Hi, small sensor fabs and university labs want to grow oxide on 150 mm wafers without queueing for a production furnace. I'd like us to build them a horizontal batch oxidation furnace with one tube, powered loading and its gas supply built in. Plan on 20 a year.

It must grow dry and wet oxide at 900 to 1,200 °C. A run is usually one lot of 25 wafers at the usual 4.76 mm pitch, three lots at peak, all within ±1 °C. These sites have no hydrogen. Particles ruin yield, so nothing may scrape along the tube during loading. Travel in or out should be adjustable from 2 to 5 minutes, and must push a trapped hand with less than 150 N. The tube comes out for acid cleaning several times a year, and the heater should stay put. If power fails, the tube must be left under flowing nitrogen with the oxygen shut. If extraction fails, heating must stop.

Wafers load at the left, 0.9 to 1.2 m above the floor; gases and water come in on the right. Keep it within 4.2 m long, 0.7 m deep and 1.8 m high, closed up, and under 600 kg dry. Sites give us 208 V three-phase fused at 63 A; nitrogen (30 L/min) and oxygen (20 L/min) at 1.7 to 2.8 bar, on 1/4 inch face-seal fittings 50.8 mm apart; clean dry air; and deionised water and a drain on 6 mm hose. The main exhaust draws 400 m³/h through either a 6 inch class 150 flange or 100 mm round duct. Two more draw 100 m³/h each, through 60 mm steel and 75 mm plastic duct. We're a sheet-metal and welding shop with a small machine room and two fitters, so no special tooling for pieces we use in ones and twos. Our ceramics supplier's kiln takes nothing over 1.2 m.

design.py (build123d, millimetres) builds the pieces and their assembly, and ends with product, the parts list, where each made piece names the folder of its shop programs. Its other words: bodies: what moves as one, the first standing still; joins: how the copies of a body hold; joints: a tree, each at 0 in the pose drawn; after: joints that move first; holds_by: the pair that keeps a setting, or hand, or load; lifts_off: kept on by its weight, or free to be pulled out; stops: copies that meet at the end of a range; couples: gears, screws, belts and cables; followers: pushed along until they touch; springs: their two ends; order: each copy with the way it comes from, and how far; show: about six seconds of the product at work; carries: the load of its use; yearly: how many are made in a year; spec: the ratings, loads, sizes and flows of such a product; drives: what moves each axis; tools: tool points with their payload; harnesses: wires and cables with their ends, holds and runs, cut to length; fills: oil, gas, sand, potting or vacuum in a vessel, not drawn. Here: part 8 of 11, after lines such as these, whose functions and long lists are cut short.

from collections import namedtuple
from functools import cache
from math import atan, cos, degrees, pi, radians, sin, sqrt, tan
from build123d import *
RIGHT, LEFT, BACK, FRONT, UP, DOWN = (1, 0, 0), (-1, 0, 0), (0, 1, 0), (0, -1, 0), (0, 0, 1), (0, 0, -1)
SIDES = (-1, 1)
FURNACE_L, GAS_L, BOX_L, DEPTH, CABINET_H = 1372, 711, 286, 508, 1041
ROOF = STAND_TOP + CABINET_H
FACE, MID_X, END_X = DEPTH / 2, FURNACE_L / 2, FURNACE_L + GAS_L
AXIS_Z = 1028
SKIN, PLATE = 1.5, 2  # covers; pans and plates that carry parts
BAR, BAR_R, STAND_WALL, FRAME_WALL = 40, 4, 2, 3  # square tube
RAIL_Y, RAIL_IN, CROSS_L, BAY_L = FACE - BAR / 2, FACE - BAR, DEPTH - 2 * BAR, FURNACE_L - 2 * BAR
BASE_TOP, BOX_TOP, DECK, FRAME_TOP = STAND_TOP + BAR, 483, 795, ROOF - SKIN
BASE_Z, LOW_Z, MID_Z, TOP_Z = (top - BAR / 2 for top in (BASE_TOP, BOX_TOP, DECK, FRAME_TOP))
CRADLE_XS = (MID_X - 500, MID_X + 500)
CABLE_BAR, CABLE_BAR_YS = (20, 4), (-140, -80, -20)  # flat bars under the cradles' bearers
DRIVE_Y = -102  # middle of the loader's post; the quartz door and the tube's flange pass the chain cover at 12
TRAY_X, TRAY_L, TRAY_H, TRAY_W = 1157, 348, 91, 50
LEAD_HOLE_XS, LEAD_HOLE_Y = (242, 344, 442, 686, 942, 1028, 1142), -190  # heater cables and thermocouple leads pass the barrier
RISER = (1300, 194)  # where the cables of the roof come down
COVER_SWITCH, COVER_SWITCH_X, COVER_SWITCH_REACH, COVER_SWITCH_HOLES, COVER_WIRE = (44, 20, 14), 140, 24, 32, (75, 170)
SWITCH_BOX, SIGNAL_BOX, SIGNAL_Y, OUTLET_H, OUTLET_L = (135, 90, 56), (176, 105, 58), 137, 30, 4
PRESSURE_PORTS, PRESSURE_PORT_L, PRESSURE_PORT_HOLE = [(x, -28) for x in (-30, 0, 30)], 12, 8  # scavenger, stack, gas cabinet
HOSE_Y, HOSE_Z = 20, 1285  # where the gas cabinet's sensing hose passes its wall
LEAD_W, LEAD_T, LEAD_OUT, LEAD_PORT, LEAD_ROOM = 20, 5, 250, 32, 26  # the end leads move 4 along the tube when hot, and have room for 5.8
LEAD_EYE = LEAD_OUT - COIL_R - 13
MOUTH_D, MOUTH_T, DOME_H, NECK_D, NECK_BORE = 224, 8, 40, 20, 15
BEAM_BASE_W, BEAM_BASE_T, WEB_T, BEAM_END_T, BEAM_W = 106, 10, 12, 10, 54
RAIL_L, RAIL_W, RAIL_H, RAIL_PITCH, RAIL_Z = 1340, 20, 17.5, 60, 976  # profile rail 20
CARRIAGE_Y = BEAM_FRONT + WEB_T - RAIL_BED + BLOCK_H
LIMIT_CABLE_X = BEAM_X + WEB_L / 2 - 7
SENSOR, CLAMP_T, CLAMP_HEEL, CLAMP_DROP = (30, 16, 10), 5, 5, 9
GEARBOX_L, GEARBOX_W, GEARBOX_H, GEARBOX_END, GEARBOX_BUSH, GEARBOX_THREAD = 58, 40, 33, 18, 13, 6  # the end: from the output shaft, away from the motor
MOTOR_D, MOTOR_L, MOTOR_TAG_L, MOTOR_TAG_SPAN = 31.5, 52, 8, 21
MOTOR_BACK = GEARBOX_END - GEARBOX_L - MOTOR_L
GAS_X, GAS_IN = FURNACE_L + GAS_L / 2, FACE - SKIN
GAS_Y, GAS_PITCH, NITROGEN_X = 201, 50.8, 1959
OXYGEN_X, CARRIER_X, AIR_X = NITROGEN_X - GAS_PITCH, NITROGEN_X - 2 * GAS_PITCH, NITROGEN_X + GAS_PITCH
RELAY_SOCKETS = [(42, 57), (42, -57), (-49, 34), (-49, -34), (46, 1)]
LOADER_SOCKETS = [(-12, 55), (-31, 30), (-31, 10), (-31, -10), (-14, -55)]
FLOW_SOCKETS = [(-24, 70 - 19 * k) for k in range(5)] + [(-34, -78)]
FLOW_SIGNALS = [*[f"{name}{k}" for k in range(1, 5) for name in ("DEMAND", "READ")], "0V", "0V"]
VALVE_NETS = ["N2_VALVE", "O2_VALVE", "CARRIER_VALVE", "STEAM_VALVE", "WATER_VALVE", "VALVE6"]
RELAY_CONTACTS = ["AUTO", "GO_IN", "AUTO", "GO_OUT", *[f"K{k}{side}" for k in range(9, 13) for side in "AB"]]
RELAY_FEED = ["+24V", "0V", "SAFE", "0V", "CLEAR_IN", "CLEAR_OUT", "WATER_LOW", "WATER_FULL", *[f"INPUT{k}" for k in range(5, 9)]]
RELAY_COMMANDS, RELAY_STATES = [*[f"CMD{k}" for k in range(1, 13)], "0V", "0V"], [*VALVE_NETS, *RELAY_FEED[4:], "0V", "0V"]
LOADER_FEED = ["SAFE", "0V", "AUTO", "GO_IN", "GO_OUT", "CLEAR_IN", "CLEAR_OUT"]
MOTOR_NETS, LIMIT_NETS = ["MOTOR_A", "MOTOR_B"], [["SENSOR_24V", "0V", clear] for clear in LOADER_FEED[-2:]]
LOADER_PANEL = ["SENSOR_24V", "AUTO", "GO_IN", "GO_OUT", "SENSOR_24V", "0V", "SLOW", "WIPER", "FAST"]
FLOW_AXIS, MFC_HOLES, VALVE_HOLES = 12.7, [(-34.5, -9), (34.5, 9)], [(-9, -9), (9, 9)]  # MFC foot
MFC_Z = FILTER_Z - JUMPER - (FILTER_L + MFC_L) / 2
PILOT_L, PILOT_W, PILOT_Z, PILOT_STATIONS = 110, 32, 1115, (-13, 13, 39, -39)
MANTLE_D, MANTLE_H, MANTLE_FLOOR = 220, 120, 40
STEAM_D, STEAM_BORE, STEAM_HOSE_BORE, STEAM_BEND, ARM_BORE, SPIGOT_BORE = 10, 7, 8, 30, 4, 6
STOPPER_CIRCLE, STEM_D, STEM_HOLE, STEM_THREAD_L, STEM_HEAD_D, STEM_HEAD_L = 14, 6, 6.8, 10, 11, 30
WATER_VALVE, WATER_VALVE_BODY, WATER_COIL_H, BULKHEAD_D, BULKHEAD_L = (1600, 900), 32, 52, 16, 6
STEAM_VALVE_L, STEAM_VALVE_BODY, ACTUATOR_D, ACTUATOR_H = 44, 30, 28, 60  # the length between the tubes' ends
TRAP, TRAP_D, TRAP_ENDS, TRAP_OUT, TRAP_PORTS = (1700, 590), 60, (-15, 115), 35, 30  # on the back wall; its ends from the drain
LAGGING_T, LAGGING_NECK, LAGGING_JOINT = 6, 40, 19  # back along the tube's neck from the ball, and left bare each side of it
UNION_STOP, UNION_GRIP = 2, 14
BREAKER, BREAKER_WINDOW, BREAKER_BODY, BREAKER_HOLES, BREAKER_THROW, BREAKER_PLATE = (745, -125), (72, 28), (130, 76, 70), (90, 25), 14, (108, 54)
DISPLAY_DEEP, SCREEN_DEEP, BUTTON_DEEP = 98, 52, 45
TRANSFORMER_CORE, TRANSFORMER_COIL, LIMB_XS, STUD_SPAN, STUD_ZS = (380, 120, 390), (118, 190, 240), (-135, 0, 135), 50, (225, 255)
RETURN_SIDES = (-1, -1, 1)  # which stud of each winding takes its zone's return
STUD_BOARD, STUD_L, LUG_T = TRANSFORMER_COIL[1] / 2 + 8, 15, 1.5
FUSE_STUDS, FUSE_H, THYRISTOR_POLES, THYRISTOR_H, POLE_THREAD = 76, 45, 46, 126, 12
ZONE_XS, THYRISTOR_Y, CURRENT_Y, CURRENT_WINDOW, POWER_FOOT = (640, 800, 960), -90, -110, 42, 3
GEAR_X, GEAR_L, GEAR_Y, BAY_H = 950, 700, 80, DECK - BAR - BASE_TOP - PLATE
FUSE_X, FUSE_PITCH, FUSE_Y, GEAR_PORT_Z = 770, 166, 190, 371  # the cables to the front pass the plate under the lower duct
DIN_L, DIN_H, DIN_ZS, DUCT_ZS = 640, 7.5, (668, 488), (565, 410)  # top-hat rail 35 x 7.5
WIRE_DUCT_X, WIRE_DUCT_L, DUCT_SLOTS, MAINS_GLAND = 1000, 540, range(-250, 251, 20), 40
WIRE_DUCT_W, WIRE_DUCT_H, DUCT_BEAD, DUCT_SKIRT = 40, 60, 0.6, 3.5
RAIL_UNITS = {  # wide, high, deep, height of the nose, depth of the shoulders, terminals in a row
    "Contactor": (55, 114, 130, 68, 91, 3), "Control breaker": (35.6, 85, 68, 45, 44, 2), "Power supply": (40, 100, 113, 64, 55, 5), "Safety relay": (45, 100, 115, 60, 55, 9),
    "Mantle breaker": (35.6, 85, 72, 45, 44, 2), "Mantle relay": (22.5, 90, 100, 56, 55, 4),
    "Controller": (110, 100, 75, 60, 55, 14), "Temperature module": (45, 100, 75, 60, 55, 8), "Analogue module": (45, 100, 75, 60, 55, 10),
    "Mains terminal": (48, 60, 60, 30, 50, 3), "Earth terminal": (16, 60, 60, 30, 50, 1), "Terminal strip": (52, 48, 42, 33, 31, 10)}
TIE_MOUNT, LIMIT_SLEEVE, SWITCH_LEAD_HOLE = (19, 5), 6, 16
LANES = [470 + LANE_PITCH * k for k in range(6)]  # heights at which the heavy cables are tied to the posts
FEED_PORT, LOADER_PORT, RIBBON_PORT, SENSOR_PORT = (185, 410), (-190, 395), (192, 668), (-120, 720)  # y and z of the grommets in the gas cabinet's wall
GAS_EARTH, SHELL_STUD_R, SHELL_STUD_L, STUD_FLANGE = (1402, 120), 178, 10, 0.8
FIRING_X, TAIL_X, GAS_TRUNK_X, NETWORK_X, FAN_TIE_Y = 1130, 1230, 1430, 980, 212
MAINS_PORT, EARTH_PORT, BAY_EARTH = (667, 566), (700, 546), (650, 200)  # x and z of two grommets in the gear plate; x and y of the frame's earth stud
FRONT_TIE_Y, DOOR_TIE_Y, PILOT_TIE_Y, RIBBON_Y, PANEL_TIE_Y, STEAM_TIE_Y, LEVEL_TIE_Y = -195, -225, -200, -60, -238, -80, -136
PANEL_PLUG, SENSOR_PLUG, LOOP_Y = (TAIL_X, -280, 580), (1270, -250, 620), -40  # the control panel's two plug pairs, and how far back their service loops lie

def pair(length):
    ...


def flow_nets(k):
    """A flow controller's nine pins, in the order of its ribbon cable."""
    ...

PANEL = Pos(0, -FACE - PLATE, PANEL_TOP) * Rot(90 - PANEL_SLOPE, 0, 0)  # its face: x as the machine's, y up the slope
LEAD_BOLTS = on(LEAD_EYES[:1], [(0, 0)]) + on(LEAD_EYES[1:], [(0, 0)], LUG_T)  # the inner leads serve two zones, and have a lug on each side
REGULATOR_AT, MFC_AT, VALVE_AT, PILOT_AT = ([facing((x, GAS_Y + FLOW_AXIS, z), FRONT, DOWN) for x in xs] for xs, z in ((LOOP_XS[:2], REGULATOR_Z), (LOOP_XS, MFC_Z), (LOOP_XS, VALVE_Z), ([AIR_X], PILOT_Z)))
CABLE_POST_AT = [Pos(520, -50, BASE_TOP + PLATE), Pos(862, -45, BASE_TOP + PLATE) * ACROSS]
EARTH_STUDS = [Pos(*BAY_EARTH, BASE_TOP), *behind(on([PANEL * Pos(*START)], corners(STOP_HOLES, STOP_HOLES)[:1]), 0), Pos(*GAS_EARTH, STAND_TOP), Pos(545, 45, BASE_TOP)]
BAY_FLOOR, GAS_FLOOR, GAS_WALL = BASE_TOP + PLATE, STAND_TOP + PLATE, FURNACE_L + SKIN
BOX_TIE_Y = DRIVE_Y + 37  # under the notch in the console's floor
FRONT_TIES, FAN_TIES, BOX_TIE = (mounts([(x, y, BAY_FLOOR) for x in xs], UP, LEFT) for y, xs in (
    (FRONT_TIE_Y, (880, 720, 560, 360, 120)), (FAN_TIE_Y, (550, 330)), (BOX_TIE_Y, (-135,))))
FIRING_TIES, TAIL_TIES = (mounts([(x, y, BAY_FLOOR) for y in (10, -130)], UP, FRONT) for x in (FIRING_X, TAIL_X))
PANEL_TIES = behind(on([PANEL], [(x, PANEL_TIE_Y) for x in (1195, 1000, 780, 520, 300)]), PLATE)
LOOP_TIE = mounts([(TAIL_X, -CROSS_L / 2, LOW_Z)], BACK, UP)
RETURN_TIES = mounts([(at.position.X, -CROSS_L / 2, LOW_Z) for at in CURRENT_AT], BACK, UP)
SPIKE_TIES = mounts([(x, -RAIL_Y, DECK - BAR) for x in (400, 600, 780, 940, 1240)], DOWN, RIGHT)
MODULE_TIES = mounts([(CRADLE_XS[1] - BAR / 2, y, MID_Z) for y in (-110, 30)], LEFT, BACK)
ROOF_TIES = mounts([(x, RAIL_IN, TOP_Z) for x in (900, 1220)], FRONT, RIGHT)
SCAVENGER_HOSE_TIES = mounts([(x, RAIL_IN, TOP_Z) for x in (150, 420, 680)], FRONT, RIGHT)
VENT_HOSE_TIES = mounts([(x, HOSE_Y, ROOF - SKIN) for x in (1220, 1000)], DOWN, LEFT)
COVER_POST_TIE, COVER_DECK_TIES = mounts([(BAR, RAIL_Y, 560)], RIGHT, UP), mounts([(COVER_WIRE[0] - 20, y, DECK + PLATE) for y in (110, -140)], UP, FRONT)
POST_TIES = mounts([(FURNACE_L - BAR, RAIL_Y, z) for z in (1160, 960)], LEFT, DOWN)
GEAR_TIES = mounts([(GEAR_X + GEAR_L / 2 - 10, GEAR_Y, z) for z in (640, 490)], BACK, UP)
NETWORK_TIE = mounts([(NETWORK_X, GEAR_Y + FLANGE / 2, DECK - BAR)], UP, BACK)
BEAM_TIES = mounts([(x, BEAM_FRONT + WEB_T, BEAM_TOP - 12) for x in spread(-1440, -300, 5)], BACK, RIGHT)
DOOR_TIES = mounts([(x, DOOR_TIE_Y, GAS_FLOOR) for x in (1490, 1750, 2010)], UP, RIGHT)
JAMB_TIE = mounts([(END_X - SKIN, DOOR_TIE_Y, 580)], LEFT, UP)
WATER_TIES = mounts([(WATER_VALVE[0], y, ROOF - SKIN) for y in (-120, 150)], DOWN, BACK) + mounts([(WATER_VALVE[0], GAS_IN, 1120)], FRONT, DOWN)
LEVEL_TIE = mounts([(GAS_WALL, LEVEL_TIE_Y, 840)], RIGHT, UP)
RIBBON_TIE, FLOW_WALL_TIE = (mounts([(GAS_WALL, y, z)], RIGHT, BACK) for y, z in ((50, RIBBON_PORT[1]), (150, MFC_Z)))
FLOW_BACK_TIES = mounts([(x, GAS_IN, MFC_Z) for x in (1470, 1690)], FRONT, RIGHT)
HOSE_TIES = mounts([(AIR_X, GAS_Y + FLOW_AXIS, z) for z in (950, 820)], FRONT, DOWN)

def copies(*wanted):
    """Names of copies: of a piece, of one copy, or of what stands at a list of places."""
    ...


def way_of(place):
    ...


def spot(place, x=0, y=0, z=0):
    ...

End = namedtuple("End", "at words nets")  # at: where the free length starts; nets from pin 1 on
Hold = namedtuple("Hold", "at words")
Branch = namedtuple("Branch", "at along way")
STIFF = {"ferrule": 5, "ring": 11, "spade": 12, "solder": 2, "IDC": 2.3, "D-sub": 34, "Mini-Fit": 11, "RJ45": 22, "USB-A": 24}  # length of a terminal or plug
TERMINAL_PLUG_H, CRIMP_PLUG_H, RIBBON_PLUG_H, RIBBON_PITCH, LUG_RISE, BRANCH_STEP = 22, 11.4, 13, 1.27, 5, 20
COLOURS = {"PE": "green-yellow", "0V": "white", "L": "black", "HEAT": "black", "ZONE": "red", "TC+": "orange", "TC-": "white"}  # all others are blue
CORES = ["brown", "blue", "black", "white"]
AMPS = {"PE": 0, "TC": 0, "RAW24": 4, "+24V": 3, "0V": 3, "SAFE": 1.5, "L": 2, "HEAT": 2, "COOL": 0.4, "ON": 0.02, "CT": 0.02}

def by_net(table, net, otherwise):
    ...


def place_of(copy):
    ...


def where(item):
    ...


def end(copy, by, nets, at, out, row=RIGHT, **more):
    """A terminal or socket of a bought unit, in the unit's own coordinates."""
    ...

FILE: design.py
def terminals(copy, nets, side=-1, first=0):
    """Neighbouring terminals in the lower or upper face of a unit on a rail, counted along the machine's x."""
    wide, high, _, _, shoulder, poles = RAIL_UNITS[copy.rsplit("-", 1)[0]]
    return end(copy, "ferrule", nets, (wide * (0.5 - (first + len(nets) / 2) / poles), side * high / 2, shoulder - 11), (0, side, 0), LEFT, pitch=round(wide / poles, 2))


def plug(board, number, socket, nets, high, **more):
    place = place_of(board)
    return End(Vector(spot(place, *socket, high)), {"board": board, "ref": f"J{number}", "out": way_of(place), **more}, nets)


def plug_pair(by, nets, at, panel_end, frame_end):
    """Where the control panel's wiring parts from the frame's: the panel's half, and the frame's."""
    halves = ((FRONT, {"mates": frame_end}), (BACK, {"mates": panel_end, "after": PANEL_WIRED}))
    return [End(Vector(at) + Vector(out) * STIFF[by.split()[0]], {"by": by, "at": list(at), "out": out, "row": RIGHT, **more}, nets) for out, more in halves]


def ahead(terminal, length):
    """A point straight out from an end."""
    return terminal.at + Vector(terminal.words.get("exit", terminal.words["out"])) * length


def tied(mounts, d, aside=0, **more):
    """A bundle of this diameter on its tie mounts."""
    return [Hold(spot(at, 0, aside, TIE_MOUNT[1] + d / 2), {"tie": copies([at])[0], "along": list(Plane(at).x_dir), **more}) for at in mounts]


def under_bar(k, x, d, aside=0, along=RIGHT):
    return Hold((x, CABLE_BAR_YS[k] + aside, DECK - BAR - CABLE_BAR[1] - d / 2), {"tie": f"Cable bar-{k + 1}", "along": along})


def on_post(k, lane, d):
    place = CABLE_POST_AT[k]
    return Hold(spot(place, 0, d / 2, LANES[lane] - BAY_FLOOR), {"tie": f"Cable post-{k + 1}", "along": list(Plane(place).x_dir)})


def gripped(grommet, depth, **more):
    return Hold(spot(place_of(grommet), z=depth), {"by": grommet, "along": DOWN, **more})

def stretch(stations, *ends, reach=20):
    """A straight trunk through holds, or along the line of two points, with its branches in their order. An end gets a square branch."""
    start = where(stations[0])
    along = (where(stations[-1]) - start).normalized()

    def square(terminal):
        far = (ahead(terminal, reach) - start).dot(along)
        return Branch(start + along * BRANCH_STEP * round(far / BRANCH_STEP - 1.3), list(along), [start + along * far, ahead(terminal, reach), terminal])

    items = [item for item in stations if isinstance(item, Hold)] + [square(item) if isinstance(item, End) else item for item in ends]
    return sorted(items, key=lambda item: round(where(item).dot(along)))


def cut_length(points, bend):
    """The way through the points, with its corners rounded."""
    legs = [b - a for a, b in zip(points, points[1:])]
    turns = [radians(a.get_angle(b)) for a, b in zip(legs, legs[1:])]
    return round(sum(leg.length for leg in legs) - sum(bend * (2 * tan(turn / 2) - turn) for turn in turns))


def harness(name, after, way, size="0.75 mm2", amps=None, bend=6, cable=None, links=((1, 2),), spurs=(), sizes={}, **words):
    """The way leads from an end through points, holds and branches to an end.
    Single wires take each net from end to end in turn, but don't go on from a spur; a cable (kind, diameter) joins each pair of linked ends."""
    ends, holds, runs, names = {}, {}, [], {}

    def station(item):
        if isinstance(item, End):
            ends[f"e{len(ends) + 1}"] = item
            return f"e{len(ends)}"
        key = names.setdefault(tuple(round(v, 1) for v in where(item)), f"h{len(holds) + 1}")
        holds.setdefault(key, {"at": list(where(item)), **(item.words if isinstance(item, Hold) else {"along": item.along})})
        return key

    def lay(key, at, rest):
        if isinstance(rest[-1], Branch):
            rest = rest[:-1] + rest[-1].way
        via, points = [key], []
        runs.append({"via": via, "dressed": not cable, **words})
        for item in rest:
            if not hasattr(item, "at"):
                points.append(where(item))
                continue
            reached = station(item)
            if reached != via[-1]:
                via += [cut_length([at, *points, where(item)], bend), *map(list, points), reached]
            at, points = where(item), []
            if isinstance(item, Branch):
                lay(reached, at, item.way)

    def load(net):
        return by_net(AMPS, net, 0.1) if amps is None or net == "PE" else amps

    def cores(a, b):
        free, found = list(b.nets), []
        for pin, net in enumerate(a.nets, 1):
            if net:
                colour = "grey" if cable[0].startswith("ribbon") else COLOURS[net] if net == "PE" else CORES[len(found)]
                found.append([net, str(pin), str(free.index(net) + 1), colour, load(net)])
                free[free.index(net)] = None
        return {"cores": found} if found else {}

    lay(station(way[0]), where(way[0]), way[1:])
    result = {"name": name, "after": after, "ends": {key: item.words for key, item in ends.items()}, "holds": holds, "runs": runs}
    if cable:
        return {**result, "cables": [{"kind": cable[0], "d": cable[1], "from": f"e{a}", "to": f"e{b}", **cores(ends[f"e{a}"], ends[f"e{b}"])} for a, b in links]}
    wires, last = [], {}
    for key, item in ends.items():
        for pin, net in enumerate(item.nets, 1):
            if net and net in last and not last[net].startswith(key + "."):
                wires.append([net, last[net], f"{key}.{pin}", f"{by_net(sizes, net, size)} {by_net(COLOURS, net, 'blue')}", load(net)])
            if item not in spurs:
                last[net] = f"{key}.{pin}"
    return {**result, "wires": wires}


def behind_panel(x, y, deep):
    return spot(PANEL, x, y, -deep)


# Mains: 208 V, three phases, 48 A in the two lines that feed the centre zone, through the main breaker and the contactor to the transformer
PHASES, MAINS_WIRE = ["L1", "L2", "L3"], {"size": "16 mm2 flex", "amps": 48, "bend": 17, "cover": "ties"}
BAY_WIRED, BENCH_WIRED, PANEL_WIRED, GAS_WIRED = "Loader board-1", "Limit display-1", "@control panel", "Air line-1"
BREAKER_LINE, BREAKER_LOAD = (end("Main breaker-1", "ferrule", PHASES, (side * BREAKER_BODY[0] / 2, 0, -28), (side, 0, 0), BACK, pitch=25) for side in (1, -1))
MAINS_IN, MAINS_OUT, CONTACTOR_OUT, CONTACTOR_IN = (terminals(unit, PHASES, side) for unit in ("Mains terminal-1", "Contactor-1") for side in SIDES)
EARTH_IN, PANEL_EARTH, FRAME_EARTH, GEAR_EARTH, CABINET_EARTH, SHELL_EARTH = (terminals(f"Earth terminal-{k}", ["PE"], side) for k in (1, 2, 3) for side in SIDES)
WORKS_CABLE = end("Mains gland-1", "open", [*PHASES, "PE"], (0, 0, 20), DOWN, pitch=4)
FRAME_LUG, PANEL_LUG, CABINET_LUG, SECONDARY_LUG = (end(copy, "ring M6", ["PE"], (0, 0, PLATE), out, UP) for copy, out in zip(copies(EARTH_STUDS), (FRONT, BACK, BACK, FRONT)))
SHELL_LUG = end("Shell stud-1", "ring M6", ["PE"], (0, 0, STUD_FLANGE), LEFT, UP)
# The second openings of the contactor's terminals feed fans and 24 V supply ahead of it, and the bubbler's heaters behind it.
CONTROL_TAP, MANTLE_TAP = (end("Contactor-1", "ferrule", nets, (0, side * RAIL_UNITS["Contactor"][1] / 2, 60), (0, side, 0), LEFT, pitch=18) for nets, side in ((["L1", None, "L3"], 1), (["L1", "L2", None], -1)))
CONTROL_FEED, MANTLE_FEED = terminals("Control breaker-1", ["L1", "L3"], 1), terminals("Mantle breaker-1", ["L1", "L2"], 1)


def stud(limb, side, row, net, out):
    """On the transformer's board: the upper row is the primary's, which is linked in delta behind it."""
    return end("Transformer windings-1", "ring M8", [net], (LIMB_XS[limb] + side * STUD_SPAN / 2, -STUD_BOARD, STUD_ZS[row]), out, FRONT)


def level(item, z):
    """The point at this height over or under an end or a hold."""
    return where(item).X, where(item).Y, z


PRIMARY = [stud(k, -1, 1, net, UP) for k, net in enumerate(PHASES)]
SECONDARY_EARTH = stud(2, 1, 1, "PE", RIGHT)  # a heater lead that touches the shell then blows its fuse
MAINS_WIRING = [
    harness("Supply", BAY_WIRED, [WORKS_CABLE, level(WORKS_CABLE, 400), Branch((605, WORKS_CABLE.at.Y, 400), RIGHT, [level(MAINS_IN, 400), MAINS_IN]), level(EARTH_IN, 400), EARTH_IN], **MAINS_WIRE | {"cover": "sleeve"}),
    harness("Frame earth", BAY_WIRED, [FRAME_EARTH, level(FRAME_EARTH, 425), (BAY_EARTH[0], FRAME_EARTH.at.Y, FRAME_LUG.at.Z), FRAME_LUG], "16 mm2 flex", bend=22),
    harness("Panel earth", PANEL_WIRED, [PANEL_EARTH, level(PANEL_EARTH, EARTH_PORT[1]), (EARTH_PORT[0], 40, EARTH_PORT[1]), (858, 10, 548), on_post(1, 4, 7), (858, -185, 550), (1060, -185, 545), (1060, -240, 540),  # a service loop
                                         behind_panel(PANEL_LUG.at.X, -210, 90), ahead(PANEL_LUG, 24), PANEL_LUG], "16 mm2 flex", bend=17),
    harness("Secondary earth", BAY_WIRED, [SECONDARY_EARTH, *[(SECONDARY_LUG.at.X, SECONDARY_EARTH.at.Y, item.at.Z) for item in (SECONDARY_EARTH, SECONDARY_LUG)], SECONDARY_LUG], "16 mm2 flex", bend=17),
    harness("Gas cabinet earth", BAY_WIRED, [CABINET_EARTH, level(CABINET_EARTH, FEED_PORT[1]), (1295, CABINET_EARTH.at.Y, FEED_PORT[1]), *[(x, FEED_PORT[0] - 7, FEED_PORT[1]) for x in (1320, GAS_EARTH[0])],
                                             (GAS_EARTH[0], FEED_PORT[0] - 7, CABINET_LUG.at.Z), CABINET_LUG], "4 mm2 flex", bend=11),
    harness("Heater earth", BAY_WIRED, [SHELL_EARTH, level(SHELL_EARTH, DUCT_ZS[0]), (1283, GEAR_Y + 20, DUCT_ZS[0]), (1283, GEAR_Y + 8, 615), *tied(GEAR_TIES[:1], 6, -8), (1283, GEAR_Y + 8, 680),
                                        *[(RISER[0] - 8, RISER[1], DECK + rise) for rise in (-35, 45)], *[(SHELL_LUG.at.X, RAIL_Y, z) for z in (990, AXIS_Z)], SHELL_LUG], "16 mm2 PTFE", bend=15),
    harness("Mains", BAY_WIRED, [MAINS_OUT, level(MAINS_OUT, MAINS_PORT[1]), (MAINS_PORT[0], 40, MAINS_PORT[1]), (854, 15, 570), on_post(1, 5, 16), (854, -90, 570), behind_panel(880, BREAKER[1], 90), ahead(BREAKER_LINE, 55), BREAKER_LINE], **MAINS_WIRE),
    harness("Switched mains", BAY_WIRED, [BREAKER_LOAD, ahead(BREAKER_LOAD, 55), behind_panel(610, BREAKER[1], 90), (600, -50, 650), (592, -20, 743), under_bar(2, 648, 16),
                                          (708, -20, 743), (708, 15, 743), (695, 55, 777), ahead(CONTACTOR_IN, 50), CONTACTOR_IN], **MAINS_WIRE),
    harness("Primary", BAY_WIRED, [CONTACTOR_OUT, ahead(CONTACTOR_OUT, 30), (570, CONTACTOR_OUT.at.Y, 580), (565, -20, 680), (560, -20, 743), *stretch([under_bar(2, x, 16) for x in (510, 370)], *PRIMARY)], **MAINS_WIRE),
    harness("Control feed", "@gear", [CONTROL_TAP, level(CONTROL_TAP, 765), level(CONTROL_FEED, 765), CONTROL_FEED], **MAINS_WIRE | {"amps": 1}),
    harness("Mantle feed", "@gear", [MANTLE_TAP, level(MANTLE_TAP, 572), (718, 154, 572), (745, 152, 605), (745, 115, 775), level(MANTLE_FEED, 775), MANTLE_FEED], **MAINS_WIRE | {"amps": 2.2, "bend": 18}),
]


def zone_cables(k):
    """28, 68 and 28 V at 110 A: from the winding through fuse and thyristors to one lead, and back from the other through the current transducer.
    The leads' eyes run at about 180 C, so the cables that end there have PTFE insulation and nickel-plated lugs, which conical washers keep pressed."""
    x, feed, back = ZONE_XS[k], stud(k, -RETURN_SIDES[k], 0, f"ZONE{k + 1}", DOWN), stud(k, RETURN_SIDES[k], 0, f"ZONE{k + 1}", DOWN)
    net, words, lane = feed.nets, {"size": "35 mm2 silicone", "amps": 110, "bend": 23}, LANES[k]
    hot = words | {"size": "35 mm2 PTFE"}
    fuse_in, fuse_out = (end(f"Zone fuse-{k + 1}", "ring M8", net, (side * FUSE_STUDS / 2, 0, FUSE_H), out, UP) for side, out in zip(SIDES, (LEFT, RIGHT)))
    anode, cathode = (end(f"Thyristor unit-{k + 1}", "ring M6", net, (0, side * THYRISTOR_POLES / 2, THYRISTOR_H), (0, side, 0), UP) for side in (1, -1))
    near, far = (end(f"Power lead-{k + up + 1}", "ring M8", net, (LEAD_EYE, 0, up * LEAD_T), BACK, (0, 0, 2 * up - 1), on=copies(LEAD_BOLTS)[k + up]) for up in (0, 1))

    def up_to(lug):
        return [(lug.at.X, LEAD_HOLE_Y, 740), (lug.at.X, LEAD_HOLE_Y, 840), level(lug, 910), lug]

    def through_plate(lug, y):
        turn = ahead(lug, 28)
        return [(turn.X, y, GEAR_PORT_Z), (turn.X, GEAR_Y + WIRE_DUCT_H, GEAR_PORT_Z), turn, lug]

    window, rising = BAY_FLOOR + CURRENT_WINDOW, tied(RETURN_TIES, 9)[k]
    onward = [[(near.at.X, -175, 580)], [(near.at.X, -175, 630)], [(540, -175, 570), (540, -134, 746), under_bar(0, 620, 9, 6), under_bar(0, 760, 9, 6), (850, -134, 730)]][k]
    across = [[(x, -152, 746), under_bar(0, x - 80, 9, -4), (x - 125, -144, 746), (x - 160, -175, 725)], [(x, -152, 620), (far.at.X, -175, 680)], [(x, -152, 746), under_bar(0, x + 80, 9, -4), (x + 125, -144, 746)]][k]
    return [
        harness(f"Zone {k + 1} feed", BAY_WIRED, [feed, level(feed, lane + 25), (feed.at.X + 45, -45, lane), on_post(0, k, 10), (560, -45, lane), (600, 42, lane),
                                                  (ahead(fuse_in, 28).X, 42, lane), *through_plate(fuse_in, 42)], **words),
        harness(f"Zone {k + 1} link", BAY_WIRED, [*through_plate(fuse_out, 18)[::-1], ahead(anode, 70), anode], **words),
        harness(f"Zone {k + 1} out", BAY_WIRED, [cathode, ahead(cathode, 28), *across, *up_to(far)], **hot),
        harness(f"Zone {k + 1} return", BAY_WIRED, [back, level(back, window), level(rising, window), rising, level(rising, 500), *onward, *up_to(near)], **hot),
    ]


# Control circuits. The rocker switch turns the 24 V on. The safety relay's two channels run through the stop button and the door switch, from S11 to S12 and from S21 to S22.
# Its own supply comes through the three cover switches, the exhaust switches and the three limit displays (GUARD1 to GUARD5), so any of them drops it too.
# The start button resets it through the contactor's mirror contact, and so only if the contactor has opened.
# Its output SAFE feeds the contactor's coil, the controller's firing outputs (the thyristors are the second break), the solenoid valves, the loader and the bubbler display.
# That display holds the water's temperature through the mantle relay (WARM), for as long as the controller lets it (ENABLE).
FAN_NETS, MANTLE_NETS = ["L1C", "L3C", "PE"], ["HEAT", "L2M", "PE", "L1M"]
PANEL_NETS = ["RAW24", "+24V", "0V", "S11", "CHAIN1", "S21", "CHAIN2", "START", "SAFE", "WARM", "GUARD2", "GUARD5"]
DOOR_NETS, EXHAUST_NETS, SIGNAL_NETS = ["CHAIN1", "S12", "CHAIN2", "S22"], ["GUARD1", "GUARD2"], ["+24V", "0V", "BUS_A", "BUS_B"]
COVER_NETS = ["+24V", "COVER1", "COVER2", "GUARD1"]
# The terminal blocks from the left, with the first terminal of each cable that comes to them from below; like nets of one block are bridged.
BLOCKS = [{0: FAN_NETS, 6: MANTLE_NETS}, {0: PANEL_NETS[:10]}, {0: PANEL_NETS[10:], 3: RELAY_FEED[:3] + DOOR_NETS}, {0: COVER_NETS[::3], 3: EXHAUST_NETS, 6: SIGNAL_NETS}]
FAN_BLOCK, MANTLE_BLOCK, PANEL_BLOCK, GUARD_BLOCK, GAS_BLOCK, COVER_BLOCK, EXHAUST_BLOCK, SIGNAL_BLOCK = (
    terminals(f"Terminal strip-{k}", nets, first=first) for k, cables in enumerate(BLOCKS, 1) for first, nets in cables.items())
BLOCK_NETS = [{pin: net for first, nets in cables.items() for pin, net in enumerate(nets, first)} for cables in BLOCKS]
DUCT_Y, (UPPER_DUCT, LOWER_DUCT) = PANEL_BLOCK.at.Y, DUCT_ZS
COIL = end("Contactor-1", "ferrule", ["START", "RESET", "SAFE", "0V"], (0, -RAIL_UNITS["Contactor"][1] / 2, 20), FRONT, LEFT, pitch=12)
GEAR_ENDS = [
    *[terminals(f"Terminal strip-{k}", [nets.get(pin) for pin in range(10)], 1) for k, nets in enumerate(BLOCK_NETS, 1)],
    *[terminals(unit, nets) for unit, nets in (
        ("Control breaker-1", FAN_NETS[:2]), ("Mantle breaker-1", ["L1M", "L2M"]), ("Mantle relay-1", ["L1M", "HEAT", "WARM", "ENABLE"]), ("Power supply-1", [*FAN_NETS, "RAW24", "0V"]),
        ("Safety relay-1", ["GUARD5", "0V", "S11", "S12", "S21", "S22", "RESET", "+24V", "SAFE"]), ("Controller-1", [*SIGNAL_NETS, "SAFE", "ENABLE"]),
        ("Temperature module-1", SIGNAL_NETS), ("Temperature module-2", SIGNAL_NETS), ("Analogue module-1", SIGNAL_NETS))],
]


def past_slot(terminal, z):
    """The point in a duct behind the slot that is nearest to an end."""
    return Vector(min((WIRE_DUCT_X + x for x in DUCT_SLOTS), key=lambda x: abs(x - terminal.at.X)), terminal.at.Y, z)


def in_duct(terminal, z, side=-1):
    return Branch((past_slot(terminal, z).X + side * BRANCH_STEP, DUCT_Y, z), RIGHT, [past_slot(terminal, z), terminal])


def from_block(terminal, z, x):
    """Down into the lower duct, and along it."""
    return [terminal, past_slot(terminal, z), (x, DUCT_Y, z)]


def to_feed_port(terminal, z, x):
    """From the lower duct through the gas cabinet's wall."""
    return [*from_block(terminal, z, 1315), (1335, FEED_PORT[0], z), (x, FEED_PORT[0], z)]


def under_duct(x, y):
    """Out of the lower duct, and through the gear plate to the front."""
    return [(x, y, GEAR_PORT_Z), (x, GEAR_Y - 25, GEAR_PORT_Z)]


def rear(unit, nets, deep, at=(0, 0), by="ferrule", pitch=4):
    """Terminals in the back of a panel's unit."""
    return end(unit, by, nets, (*at, -deep), DOWN, pitch=pitch)


def pairs(name, numbers=(1, 2, 3)):
    return [f"{name[:2]}{sign}{name[2:]}{k}" for k in numbers for sign in "+-"]


def round_screen(terminal):
    """A branch from the panel's trunk that rises beside the screen's case before it crosses to its back."""
    x, deep = terminal.at.X, SCREEN_DEEP + 25
    return Branch(behind_panel(x + BRANCH_STEP, PANEL_TIE_Y, 11), LEFT, [behind_panel(x, PANEL_TIE_Y, 11), behind_panel(x, PANEL_TIE_Y, deep), ahead(terminal, 20), terminal])


PANEL_ENDS = [
    *[rear(f"Limit display-{k}", ["+24V", "0V", f"GUARD{k + 1}", f"GUARD{k + 2}"], DISPLAY_DEEP, (6, -4)) for k in (1, 2, 3)],
    rear("Start button-1", ["+24V", "START", "SAFE", "0V"], BUTTON_DEEP), end("Rocker switch-1", "spade 6.3", ["RAW24", "+24V", "0V"], (0, 0, -24), DOWN, BACK, pitch=10),
    round_screen(rear("Touch screen-1", ["+24V", "0V"], SCREEN_DEEP, (40, -60))), rear("Stop body-1", ["S11", "CHAIN1", "S21", "CHAIN2"], BUTTON_DEEP),
    rear("Bubbler display-1", ["SAFE", "0V", "WARM"], DISPLAY_DEEP, (6, -4)),
]
FANS = [end(f"Cabinet fan-{k}", "ferrule", FAN_NETS, (40, -60, 20), FRONT, pitch=7) for k in (1, 2)]
PANEL_HALF, TAIL_HALF = plug_pair("Mini-Fit 2x6", PANEL_NETS, PANEL_PLUG, "Panel.e1", "Panel tail.e3")
COVER_LEADS = [end(f"Cover switch-{k + 1}", "ferrule", COVER_NETS[k:k + 2], (0, -COVER_SWITCH[1] / 2, COVER_SWITCH[2] / 2), FRONT, pitch=5) for k in range(3)]
SINK_FANS = ["COOL+", "COOL-"]
FIRING, CURRENTS = terminals("Controller-1", SINK_FANS + pairs("ON"), first=6), terminals("Analogue module-1", pairs("CT"), first=4)
ZONE_ENDS = [end(f"{unit}-{k}", "ferrule", nets, at, FRONT, pitch=6) for k in (1, 2, 3)
             for unit, nets, at in (("Thyristor unit", SINK_FANS + pairs("ON", [k]), (0, -47, 102)), ("Current transformer", pairs("CT", [k]), (20, -15, 72)))]
ON_FLOOR = BAY_FLOOR + TIE_MOUNT[1] + 4
CONTROL_WIRING = [
    harness("Gear plate", "@gear", [COIL, level(COIL, UPPER_DUCT), Branch((WIRE_DUCT_X - WIRE_DUCT_L / 2, DUCT_Y, UPPER_DUCT), RIGHT, [(708, DUCT_Y, UPPER_DUCT), GEAR_EARTH]),
                                    *[in_duct(item, UPPER_DUCT) for item in sorted(GEAR_ENDS, key=lambda item: item.at.X)]]),
    harness("Panel", BENCH_WIRED, [PANEL_HALF, ahead(PANEL_HALF, 25), behind_panel(TAIL_X, PANEL_TIE_Y, 11), *stretch(tied(PANEL_TIES, 8), *PANEL_ENDS)], bend=8, cover="ties"),
    harness("Panel tail", BAY_WIRED, [PANEL_BLOCK, past_slot(PANEL_BLOCK, 400), in_duct(GUARD_BLOCK, 400, 1), (TAIL_X, DUCT_Y, 400), *under_duct(TAIL_X, DUCT_Y), *tied(TAIL_TIES, 8), (TAIL_X, -185, ON_FLOOR),
                                      (TAIL_X, -205, 420), *tied(LOOP_TIE, 8), (TAIL_X, -205, 510), (TAIL_X, LOOP_Y, 510), (TAIL_X, LOOP_Y, PANEL_PLUG[2]), TAIL_HALF], bend=8, cover="ties"),
    harness("Cover switches", BAY_WIRED, [*from_block(COVER_BLOCK, LOWER_DUCT + 8, 635), (578, DUCT_Y, 448), (578, FAN_TIE_Y - 7, 448), (578, FAN_TIE_Y - 7, ON_FLOOR), *tied(FAN_TIES, 4, 7),
                                          Branch((170, 205, ON_FLOOR), LEFT, [ahead(COVER_LEADS[0], 14), COVER_LEADS[0]]), (47, 205, ON_FLOOR), (47, RAIL_Y, 420), *tied(COVER_POST_TIE, 4), (47, RAIL_Y, 620),
                                          (*COVER_WIRE, 740), Branch((*COVER_WIRE, DECK + 15), UP, [(*COVER_WIRE, DECK + 30), ahead(COVER_LEADS[1], 30), COVER_LEADS[1]]),
                                          (*COVER_WIRE, DECK + 30), (COVER_WIRE[0] - 20, 135, DECK + 9), *tied(COVER_DECK_TIES, 4), (COVER_WIRE[0] - 20, -180, DECK + 9), ahead(COVER_LEADS[2], 30), COVER_LEADS[2]],
            "AWG20 PTFE", 0.1, cover="twisted"),
    harness("Fans", BAY_WIRED, [*from_block(FAN_BLOCK, LOWER_DUCT, 635), (585, DUCT_Y, 438), (585, FAN_TIE_Y, 438), (585, FAN_TIE_Y, ON_FLOOR), *stretch(tied(FAN_TIES, 8), *FANS)], amps=0.2, cover="ties"),
    harness("Firing and currents", BAY_WIRED, [FIRING, past_slot(FIRING, UPPER_DUCT), (FIRING_X, FIRING.at.Y, UPPER_DUCT), Branch((FIRING_X, FIRING.at.Y, 520), DOWN, [(FIRING_X, FIRING.at.Y, UPPER_DUCT), past_slot(CURRENTS, UPPER_DUCT), CURRENTS]),
                                               *under_duct(FIRING_X, FIRING.at.Y), *tied(FIRING_TIES, 8), (FIRING_X, FRONT_TIE_Y + 3, ON_FLOOR), *stretch(tied(FRONT_TIES[:-1], 8, -3), *ZONE_ENDS, reach=50)], "0.34 mm2", cover="ties"),
]

# Thermocouples, in twisted pairs of extension wire of their own type, with plug contacts of the same alloys: one junction of each spike to the first module and one to its limit display,
# the profile probe to the second module, the water's to the bubbler display
EXTENSION_WIRE = {"size": "AWG24 PTFE type RX extension", "sizes": dict.fromkeys(pairs("TCM", [1]), "AWG24 PTFE type KX extension"), "cover": "twisted"}
SPIKES = [end(f"Spike thermocouple-{k}", "ferrule", pairs("TCZ", [k]) + pairs("TCL", [k]), (13, 0, 34), RIGHT, BACK, pitch=7) for k in (1, 2, 3)]
LIMIT_INPUTS = [rear(f"Limit display-{k}", pairs("TCL", [k]), DISPLAY_DEEP, (-14, 5)) for k in (1, 2, 3)]
BUBBLER_INPUT = rear("Bubbler display-1", pairs("TCM", [1]), DISPLAY_DEEP, (-14, 5))
SPIKE_INPUTS, PROFILE_INPUTS = (terminals(f"Temperature module-{k}", pairs(name), 1) for k, name in ((1, "TCZ"), (2, "TCP")))
PROFILE_LEAD = end("Profile thermocouple-1", "ferrule", pairs("TCP"), (0, 0, 75), UP, pitch=3)
WATER_SENSOR = end("Water thermocouple-1", "lead", pairs("TCM", [1]), (0, 0, STEM_HEAD_L), UP, pitch=2)
DISPLAY_HALF, SENSOR_HALF = plug_pair("D-sub 9", pairs("TCL") + pairs("TCM", [1]), SENSOR_PLUG, "Panel thermocouples.e1", "Thermocouples.e6")
UNDER_RAIL, BESIDE_BEARER = DECK - BAR - TIE_MOUNT[1] - 3, CRADLE_XS[1] - BAR / 2 - TIE_MOUNT[1] - 3
TO_SPIKES = [Branch((spike.at.X + 30, -RAIL_Y, UNDER_RAIL), RIGHT, [(spike.at.X, -RAIL_Y, UNDER_RAIL), *[(spike.at.X, LEAD_HOLE_Y, z) for z in (UNDER_RAIL, 840)], level(spike, 900), spike]) for spike in SPIKES]
TO_MODULES = Branch((BESIDE_BEARER - 20, -RAIL_Y, UNDER_RAIL), RIGHT, [
    (BESIDE_BEARER, -RAIL_Y, UNDER_RAIL), (BESIDE_BEARER, -200, UNDER_RAIL), (BESIDE_BEARER, -170, MID_Z), *tied(MODULE_TIES, 6),
    *[Branch((BESIDE_BEARER, 70, MID_Z), BACK, [(BESIDE_BEARER, 90, MID_Z), level(item, MID_Z), item]) for item in (PROFILE_INPUTS, SPIKE_INPUTS)]])
TO_DISPLAYS = Branch((SENSOR_PLUG[0] - 10, -RAIL_Y, UNDER_RAIL), RIGHT, [(SENSOR_PLUG[0], -RAIL_Y, UNDER_RAIL), (SENSOR_PLUG[0], LOOP_Y, 690), (SENSOR_PLUG[0], LOOP_Y, SENSOR_PLUG[2]), SENSOR_HALF])
SENSOR_WIRING = [
    harness("Panel thermocouples", BENCH_WIRED, [DISPLAY_HALF, ahead(DISPLAY_HALF, 20), behind_panel(SENSOR_PLUG[0], PANEL_TIE_Y + 7, 10), *stretch(tied(PANEL_TIES, 5, -7), *LIMIT_INPUTS, BUBBLER_INPUT)], **EXTENSION_WIRE),
    harness("Thermocouples", BAY_WIRED, [*TO_SPIKES[0].way[::-1], *stretch(tied(SPIKE_TIES, 6), *TO_SPIKES[1:], TO_MODULES, TO_DISPLAYS), (1300, -RAIL_Y, UNDER_RAIL), (1300, *SENSOR_PORT),
                                         Branch((1440, *SENSOR_PORT), RIGHT, [(1470, *SENSOR_PORT), (1580, SENSOR_PORT[0], PROFILE_LEAD.at.Z), ahead(PROFILE_LEAD, 30), PROFILE_LEAD]),
                                         (1470, *SENSOR_PORT), (1600, -100, 860), ahead(WATER_SENSOR, 42), WATER_SENSOR], **EXTENSION_WIRE),
]

# Screen and roof
SCREEN_NETWORK, SCREEN_USB = (end("Touch screen-1", by, [], (x, 64, -SCREEN_DEEP), DOWN) for by, x in (("RJ45", -20), ("USB-A", 95)))
CONTROLLER_NETWORK, USB_LEAD = end("Controller-1", "RJ45", [], (40, 0, RAIL_UNITS["Controller"][2]), UP), end("USB socket-1", "lead", [], (0, 0, -26), DOWN)
SIGNAL_LEAD = end("Signal box-1", "lead", SIGNAL_NETS, (SIGNAL_BOX[0] / 2 + OUTLET_L, 0, OUTLET_H), RIGHT, BACK)
EXHAUST_LEAD = end("Exhaust switch-1", "lead", EXHAUST_NETS, (0, 0, 0), DOWN, pitch=2)
SCAVENGER_PORT, STACK_PORT, VENT_PORT = (end("Exhaust switch-1", "fitting", [], (*port, -PRESSURE_PORT_L), DOWN) for port in PRESSURE_PORTS)
SCAVENGER_TAP, STACK_TAP, VENT_TAP = (end(f"{name} probe-1", "fitting", [], (0, 0, 0), out, BACK) for name, out in (("Scavenger", RIGHT), ("Stack", DOWN), ("Vent", DOWN)))
SENSING_HOSE = {"cable": ("silicone hose 6x4", 6), "bend": 24}


def down_riser(d, aside, z, terminal):
    """Down the rear post and the gear plate's edge, and along the lower duct."""
    edge = tied(GEAR_TIES, d, aside)
    return [*tied(POST_TIES, d, aside), *[(RISER[0] + aside, RISER[1], DECK + rise) for rise in (45, -45)], level(edge[0], 672), *edge, (edge[0].at[0], DUCT_Y, z), (1240, DUCT_Y, z), past_slot(terminal, z), terminal]


DATA_WIRING = [
    harness("Network", BAY_WIRED, [SCREEN_NETWORK, ahead(SCREEN_NETWORK, 90), (300, -110, 630), (290, -90, 715), (440, -80, 735), *[under_bar(1, x, 5.5) for x in (540, 720, 900)],
                                   (NETWORK_X, -75, 742), (NETWORK_X, -10, 742), *tied(NETWORK_TIE, 5.5), (NETWORK_X, 160, 762), (NETWORK_X, 225, 720), ahead(CONTROLLER_NETWORK, 40), CONTROLLER_NETWORK], cable=("Cat6", 5.5), bend=20),
    harness("USB", PANEL_WIRED, [USB_LEAD, ahead(USB_LEAD, 90), ahead(SCREEN_USB, 40), SCREEN_USB], cable=("USB cable", 4), bend=25),
    harness("Signal box", "@roof", [SIGNAL_LEAD, ahead(SIGNAL_LEAD, 62), gripped("Roof grommet-1", -SKIN / 2), (RISER[0], SIGNAL_Y, 1310), (1324, RAIL_Y, 1200), *down_riser(5, 2.5, 415, SIGNAL_BLOCK)], amps=0.2, cable=("4x0.34 white silicone cable", 5), bend=25),
    harness("Exhaust switch", "@roof", [EXHAUST_LEAD, level(EXHAUST_LEAD, TOP_Z), (EXHAUST_LEAD.at.X, RAIL_IN - 7, TOP_Z), *tied(ROOF_TIES, 4), (1300, RAIL_IN - 7, TOP_Z), (1325, RAIL_IN - 7, 1280), (1325, RAIL_Y, 1240),
                                        *down_riser(4, -2.5, 409, EXHAUST_BLOCK)], "AWG20 PTFE", cover="twisted"),
    harness("Stack draught", "@stack", [STACK_TAP, ahead(STACK_TAP, 45), ahead(STACK_PORT, 48), STACK_PORT], **SENSING_HOSE),
    harness("Scavenger draught", "@stack", [SCAVENGER_TAP, ahead(SCAVENGER_TAP, 32), (42, 190, 1220), (90, RAIL_IN - 8, TOP_Z), *tied(SCAVENGER_HOSE_TIES, 6), (740, RAIL_IN - 8, TOP_Z),
                                            (800, 150, 1285), ahead(SCAVENGER_PORT, 49), SCAVENGER_PORT], **SENSING_HOSE),
    harness("Gas cabinet draught", GAS_WIRED, [VENT_TAP, level(VENT_TAP, HOSE_Z), (1500, HOSE_Y, HOSE_Z), gripped("Hose grommet-1", -SKIN / 2, along=LEFT), (1320, HOSE_Y, HOSE_Z), (1260, HOSE_Y, 1336),
                                               *tied(VENT_HOSE_TIES, 6), (965, HOSE_Y, 1336), (910, 60, 1288), ahead(VENT_PORT, 46), VENT_PORT], **SENSING_HOSE),
]

# Loader
LOADER_IN = plug("Loader board-1", 1, LOADER_SOCKETS[0], LOADER_FEED, TERMINAL_PLUG_H, fitted_in_place=True)
MOTOR_PLUG, INNER_PLUG, OUTER_PLUG, BLACK_PLUG = (plug("Loader board-1", k + 1, LOADER_SOCKETS[k], nets, CRIMP_PLUG_H) for k, nets in enumerate((MOTOR_NETS, *LIMIT_NETS, LOADER_PANEL), 1))
MOTOR_TAGS = end("Motor tags-1", "solder", MOTOR_NETS, (MOTOR_BACK - MOTOR_TAG_L, 0, -GEARBOX_H / 2), LEFT, BACK, pitch=MOTOR_TAG_SPAN)
INNER_LEAD, OUTER_LEAD = (end(f"Limit switch-{k}", "lead", nets, (SENSOR[0] / 2, 0, SENSOR[2] / 2), RIGHT, BACK) for k, nets in zip((2, 1), LIMIT_NETS))
BLACK_ENDS = [rear(unit + "-1", nets, deep, by="solder", pitch=3) for unit, nets, deep in (
    ("Speed potentiometer", ["SLOW", "WIPER", "FAST"], 22), ("Toggle switch", ["AUTO", "SENSOR_24V", "HAND"], 24), ("Loader lamp", ["SENSOR_24V", "0V"], 28),
    ("In button", ["HAND", "GO_IN"], 28), ("Out button", ["HAND", "GO_OUT"], 28))]
ALONG_BEAM = tied(BEAM_TIES, 4)

LOADER_WIRING = [
    harness("Loader motor", BAY_WIRED, [MOTOR_TAGS, ahead(MOTOR_TAGS, 70), (-130, DRIVE_Y, 530), level(MOTOR_PLUG, 530), MOTOR_PLUG], "AWG22", 0.6, cover="twisted"),
    harness("Loader limits", BAY_WIRED, [OUTER_LEAD, *ALONG_BEAM, Branch(ALONG_BEAM[-1].at, RIGHT, [where(ALONG_BEAM[-1]) - (10, 0, 0), ahead(INNER_LEAD, 8), INNER_LEAD]), (LIMIT_CABLE_X, CARRIAGE_Y - 18, RAIL_Z + 55), (LIMIT_CABLE_X, CARRIAGE_Y - 12, RAIL_Z - 20),
                                         gripped("Beam grommet-1", BEAM_BASE_T / 2), (LIMIT_CABLE_X, DRIVE_Y, 885), (-246, DRIVE_Y, 866), (-236, DRIVE_Y, 760), gripped("Console grommet-1", -PLATE / 2, after="@black panel"),
                                         (-236, DRIVE_Y, 565), *[Branch((-150, -110, 555), RIGHT, [level(item, 550), item._replace(words={**item.words, "fitted_in_place": True})]) for item in (INNER_PLUG, OUTER_PLUG)]],
            amps=0.02, cable=("3x0.08 PUR sensor cable", 2.4), links=((1, 4), (2, 3)), cover="yellow sleeve"),
    harness("Black panel", BAY_WIRED, [BLACK_PLUG, level(BLACK_PLUG, 520), *stretch([level(BLACK_PLUG, 520), (-BOX_L, BLACK_PLUG.at.Y, 520)], *BLACK_ENDS, reach=14)], "AWG24", 0.05, 4),
]

# Gas cabinet
COMMAND_PLUG, STATE_PLUG = (plug("Relay board-1", k + 1, RELAY_SOCKETS[k], nets, RIBBON_PLUG_H, exit=BACK) for k, nets in enumerate((RELAY_COMMANDS, RELAY_STATES)))
VALVE_PLUG, CONTACT_PLUG, FEED_PLUG = (plug("Relay board-1", k + 1, RELAY_SOCKETS[k], nets, TERMINAL_PLUG_H, fitted_in_place=True, keyed="coding pins") for k, nets in enumerate(
    ([net for valve in VALVE_NETS[:5] for net in (valve, "0V")], RELAY_CONTACTS[:4], RELAY_FEED[:8]), 2))
FLOW_FEED, SIGNAL_PLUG = plug("Flow board-1", 6, FLOW_SOCKETS[5], ["+24V", "0V"], TERMINAL_PLUG_H), plug("Flow board-1", 5, FLOW_SOCKETS[4], FLOW_SIGNALS, RIBBON_PLUG_H, exit=DOWN)
DOOR_LEAD = end("Door switch-1", "lead", DOOR_NETS, (0, -25, 13), FRONT, pitch=2)
SOLENOIDS = [end("Pilot manifold-1", "lead", [valve, "0V"], (x, 0, 68), UP, BACK, pitch=3) for valve, x in zip(VALVE_NETS, PILOT_STATIONS)]
MANTLE_LEAD = end("Heating mantle-1", "lead", MANTLE_NETS[:3], (0, -MANTLE_D / 2 - 15, 30), FRONT, pitch=2)
TRACE_LEAD = end("Trace heater-1", "lead", MANTLE_NETS[1::2], (-NECK_D / 2 - LAGGING_T, 0, 0), LEFT, BACK, pitch=3)
LEVEL_LEAD = end("Level probe-1", "lead", RELAY_FEED[:2] + RELAY_FEED[6:8], (0, 0, STEM_HEAD_L), UP, pitch=2)
WATER_COIL = end("Water valve-1", "lead", ["WATER_VALVE", "0V"], (0, WATER_COIL_H, WATER_VALVE_BODY / 2), BACK, pitch=3)
WATER_OUT, WATER_IN = (end(copy, "fitting", [], (0, 0, z), UP) for copy, z in (("Water valve-1", WATER_VALVE_BODY + UNION_GRIP), ("Fill nozzle-1", STEM_HEAD_L)))
STEAM_PILOT = end("Pilot manifold-1", "fitting", [], (PILOT_STATIONS[3], PILOT_W / 2 + 10, FLOW_AXIS), BACK)
STEAM_ACTUATOR = end("Steam valve-1", "fitting", [], (0, ACTUATOR_H, 0), BACK)
DRY_IN, CARRIER_IN, DRY_OUT, CARRIER_OUT = (end(copy, "fitting", [], (0, 0, UNION_STOP + UNION_GRIP), UP) for copy in copies("Line union"))
STEAM_VENT = end("Steam valve-1", "fitting", [], (STEAM_VALVE_L / 2 + UNION_GRIP, 0, 0), RIGHT, UP)
TRAP_OUTLET, TRAP_INLET = (end("Condensate trap-1", "fitting", [], (x, TRAP_ENDS[1] + UNION_GRIP, TRAP_OUT), BACK) for x, _ in pair(TRAP_PORTS))
NOZZLE_INLET, VENT_HOSE = end("Vent union-1", "fitting", [], (0, 0, -UNION_STOP - UNION_GRIP), DOWN), {"cable": ("convoluted PFA hose 10x8", STEAM_D), "bend": 45}
ON_GAS_FLOOR, UNDER_HOOD, IN_TRAY = GAS_FLOOR + TIE_MOUNT[1] + 3, ROOF - SKIN - TIE_MOUNT[1] - 2, TRAY_W / 2 - FACE
TO_DOOR = Branch((GAS_TRUNK_X, -160, ON_GAS_FLOOR), FRONT, [(GAS_TRUNK_X, DOOR_TIE_Y, ON_GAS_FLOOR), *tied(DOOR_TIES, 6), (END_X - 9.5, DOOR_TIE_Y, ON_GAS_FLOOR), *tied(JAMB_TIE, 6), (END_X - 9.5, DOOR_TIE_Y, 640), level(DOOR_LEAD, 700), DOOR_LEAD])
TO_LEVEL = Branch((GAS_TRUNK_X, -125, ON_GAS_FLOOR), FRONT, [(GAS_TRUNK_X, -150, ON_GAS_FLOOR), (GAS_TRUNK_X, -150, 620), (GAS_TRUNK_X, LEVEL_TIE_Y, 670), (GAS_WALL + 8, LEVEL_TIE_Y, 790),
                                                             *tied(LEVEL_TIE, 6), (GAS_WALL + 8, LEVEL_TIE_Y, 870), ahead(LEVEL_LEAD, 55), LEVEL_LEAD])
TO_WATER = Branch((WATER_VALVE[0] - BRANCH_STEP, PILOT_TIE_Y, UNDER_HOOD), RIGHT, [(WATER_VALVE[0], PILOT_TIE_Y, UNDER_HOOD), *tied(WATER_TIES[:2], 4), (WATER_VALVE[0], GAS_IN - 7, UNDER_HOOD),
                                                                                   *tied(WATER_TIES[2:], 4), ahead(WATER_COIL, 40), WATER_COIL])
TO_LOADER = [(GAS_TRUNK_X, LOADER_PORT[0], ON_GAS_FLOOR), (GAS_TRUNK_X, *LOADER_PORT), (1310, *LOADER_PORT), (1310, IN_TRAY, LOADER_PORT[1]), (1270, IN_TRAY, ON_FLOOR), (960, IN_TRAY, ON_FLOOR),
             (910, FRONT_TIE_Y - 3, ON_FLOOR), *tied(FRONT_TIES, 8, 3), (-20, -170, ON_FLOOR), (-100, BOX_TIE_Y, ON_FLOOR), *tied(BOX_TIE, 8), (-170, BOX_TIE_Y, ON_FLOOR), (-170, BOX_TIE_Y, 545), level(LOADER_IN, 545), LOADER_IN]


def ribbon(name, way, amps):
    return harness(name, GAS_WIRED, way, amps=amps, cable=(f"ribbon {len(way[0].nets)}-way", 1), bend=3, dressed=True)


def controller_ribbon(k, name, start, unit, x):
    """Out from a board, up the wall between the two boards, and through the wall to the front of a unit."""
    socket = end(unit, f"IDC {len(start.nets)}", start.nets, (-x, 0, RAIL_UNITS["Controller"][2]), UP, BACK, exit=RIGHT, fitted_in_place=True)
    hold = tied(RIBBON_TIE, 1 + 3 * k, row=UP)[0]
    lifted, y = ahead(start, 30) + (8 + 2 * k, 0, 0), RIBBON_PORT[0] + 3 * (k - 1)
    return ribbon(name, [start, ahead(start, 14), lifted, *[ahead(start, 50) + (8 + 2 * k, 0, 0)] * (start is SIGNAL_PLUG), (lifted.X, RIBBON_Y, ahead(start, 50).Z), (lifted.X, RIBBON_Y, 595), (hold.at[0], RIBBON_Y, 635),
                         (hold.at[0], RIBBON_Y, RIBBON_PORT[1]), hold, (hold.at[0], y, RIBBON_PORT[1]), (socket.at.X + 30, y, RIBBON_PORT[1]), ahead(socket, 14), socket], 0.02)


def flow_ribbon(k, unit):
    """Up the left wall, along the back, and round to the front of its flow controller."""
    nets = flow_nets(k + 1)
    start = plug("Flow board-1", k + 1, (FLOW_SOCKETS[k][0] - RIBBON_PITCH, FLOW_SOCKETS[k][1]), nets, RIBBON_PLUG_H, exit=UP, keyed="numbered sleeves")
    socket = end(f"{unit} controller-1", "D-sub 9", nets[::2] + nets[1::2], (0, 0, 140), UP, keyed="numbered sleeves")
    left, *back = tied(FLOW_WALL_TIE + FLOW_BACK_TIES, 1 + 3 * k, row=UP)
    turn, x, y = ahead(start, 17) + (8 + 2 * k, 0, 0), 1765 - 1.5 * k, 20 + 1.5 * k
    return ribbon(f"{unit} flow", [start, ahead(start, 12), turn, (turn.X, turn.Y, 720), (left.at[0], turn.Y, 770), (left.at[0], turn.Y, MFC_Z), left, (left.at[0], back[0].at[1], MFC_Z), *back,
                                   (x, back[0].at[1], MFC_Z), (x, y, MFC_Z), (socket.at.X, y, MFC_Z), socket], 0.15)


def pilot_hose(k):
    port = end("Pilot manifold-1", "fitting", [], (PILOT_STATIONS[k], PILOT_W / 2 + 10, FLOW_AXIS), BACK)
    valve = end(copies(VALVE_AT)[k], "fitting", [], (0, 0, 73), UP)
    return harness(f"Pilot air {k + 1}", GAS_WIRED, [port, ahead(port, 36 - 5 * k), (port.at.X + 30 - 5 * k, GAS_Y - 8, PILOT_Z - 90), *tied(HOSE_TIES, 4, 4.2 * (1 - k)), (AIR_X, 190, 740), (AIR_X - 10, 90 - 6 * k, 700), ahead(valve, 55 + 6 * k), valve],
                   cable=("PU hose 4x2.5", 4), bend=20)
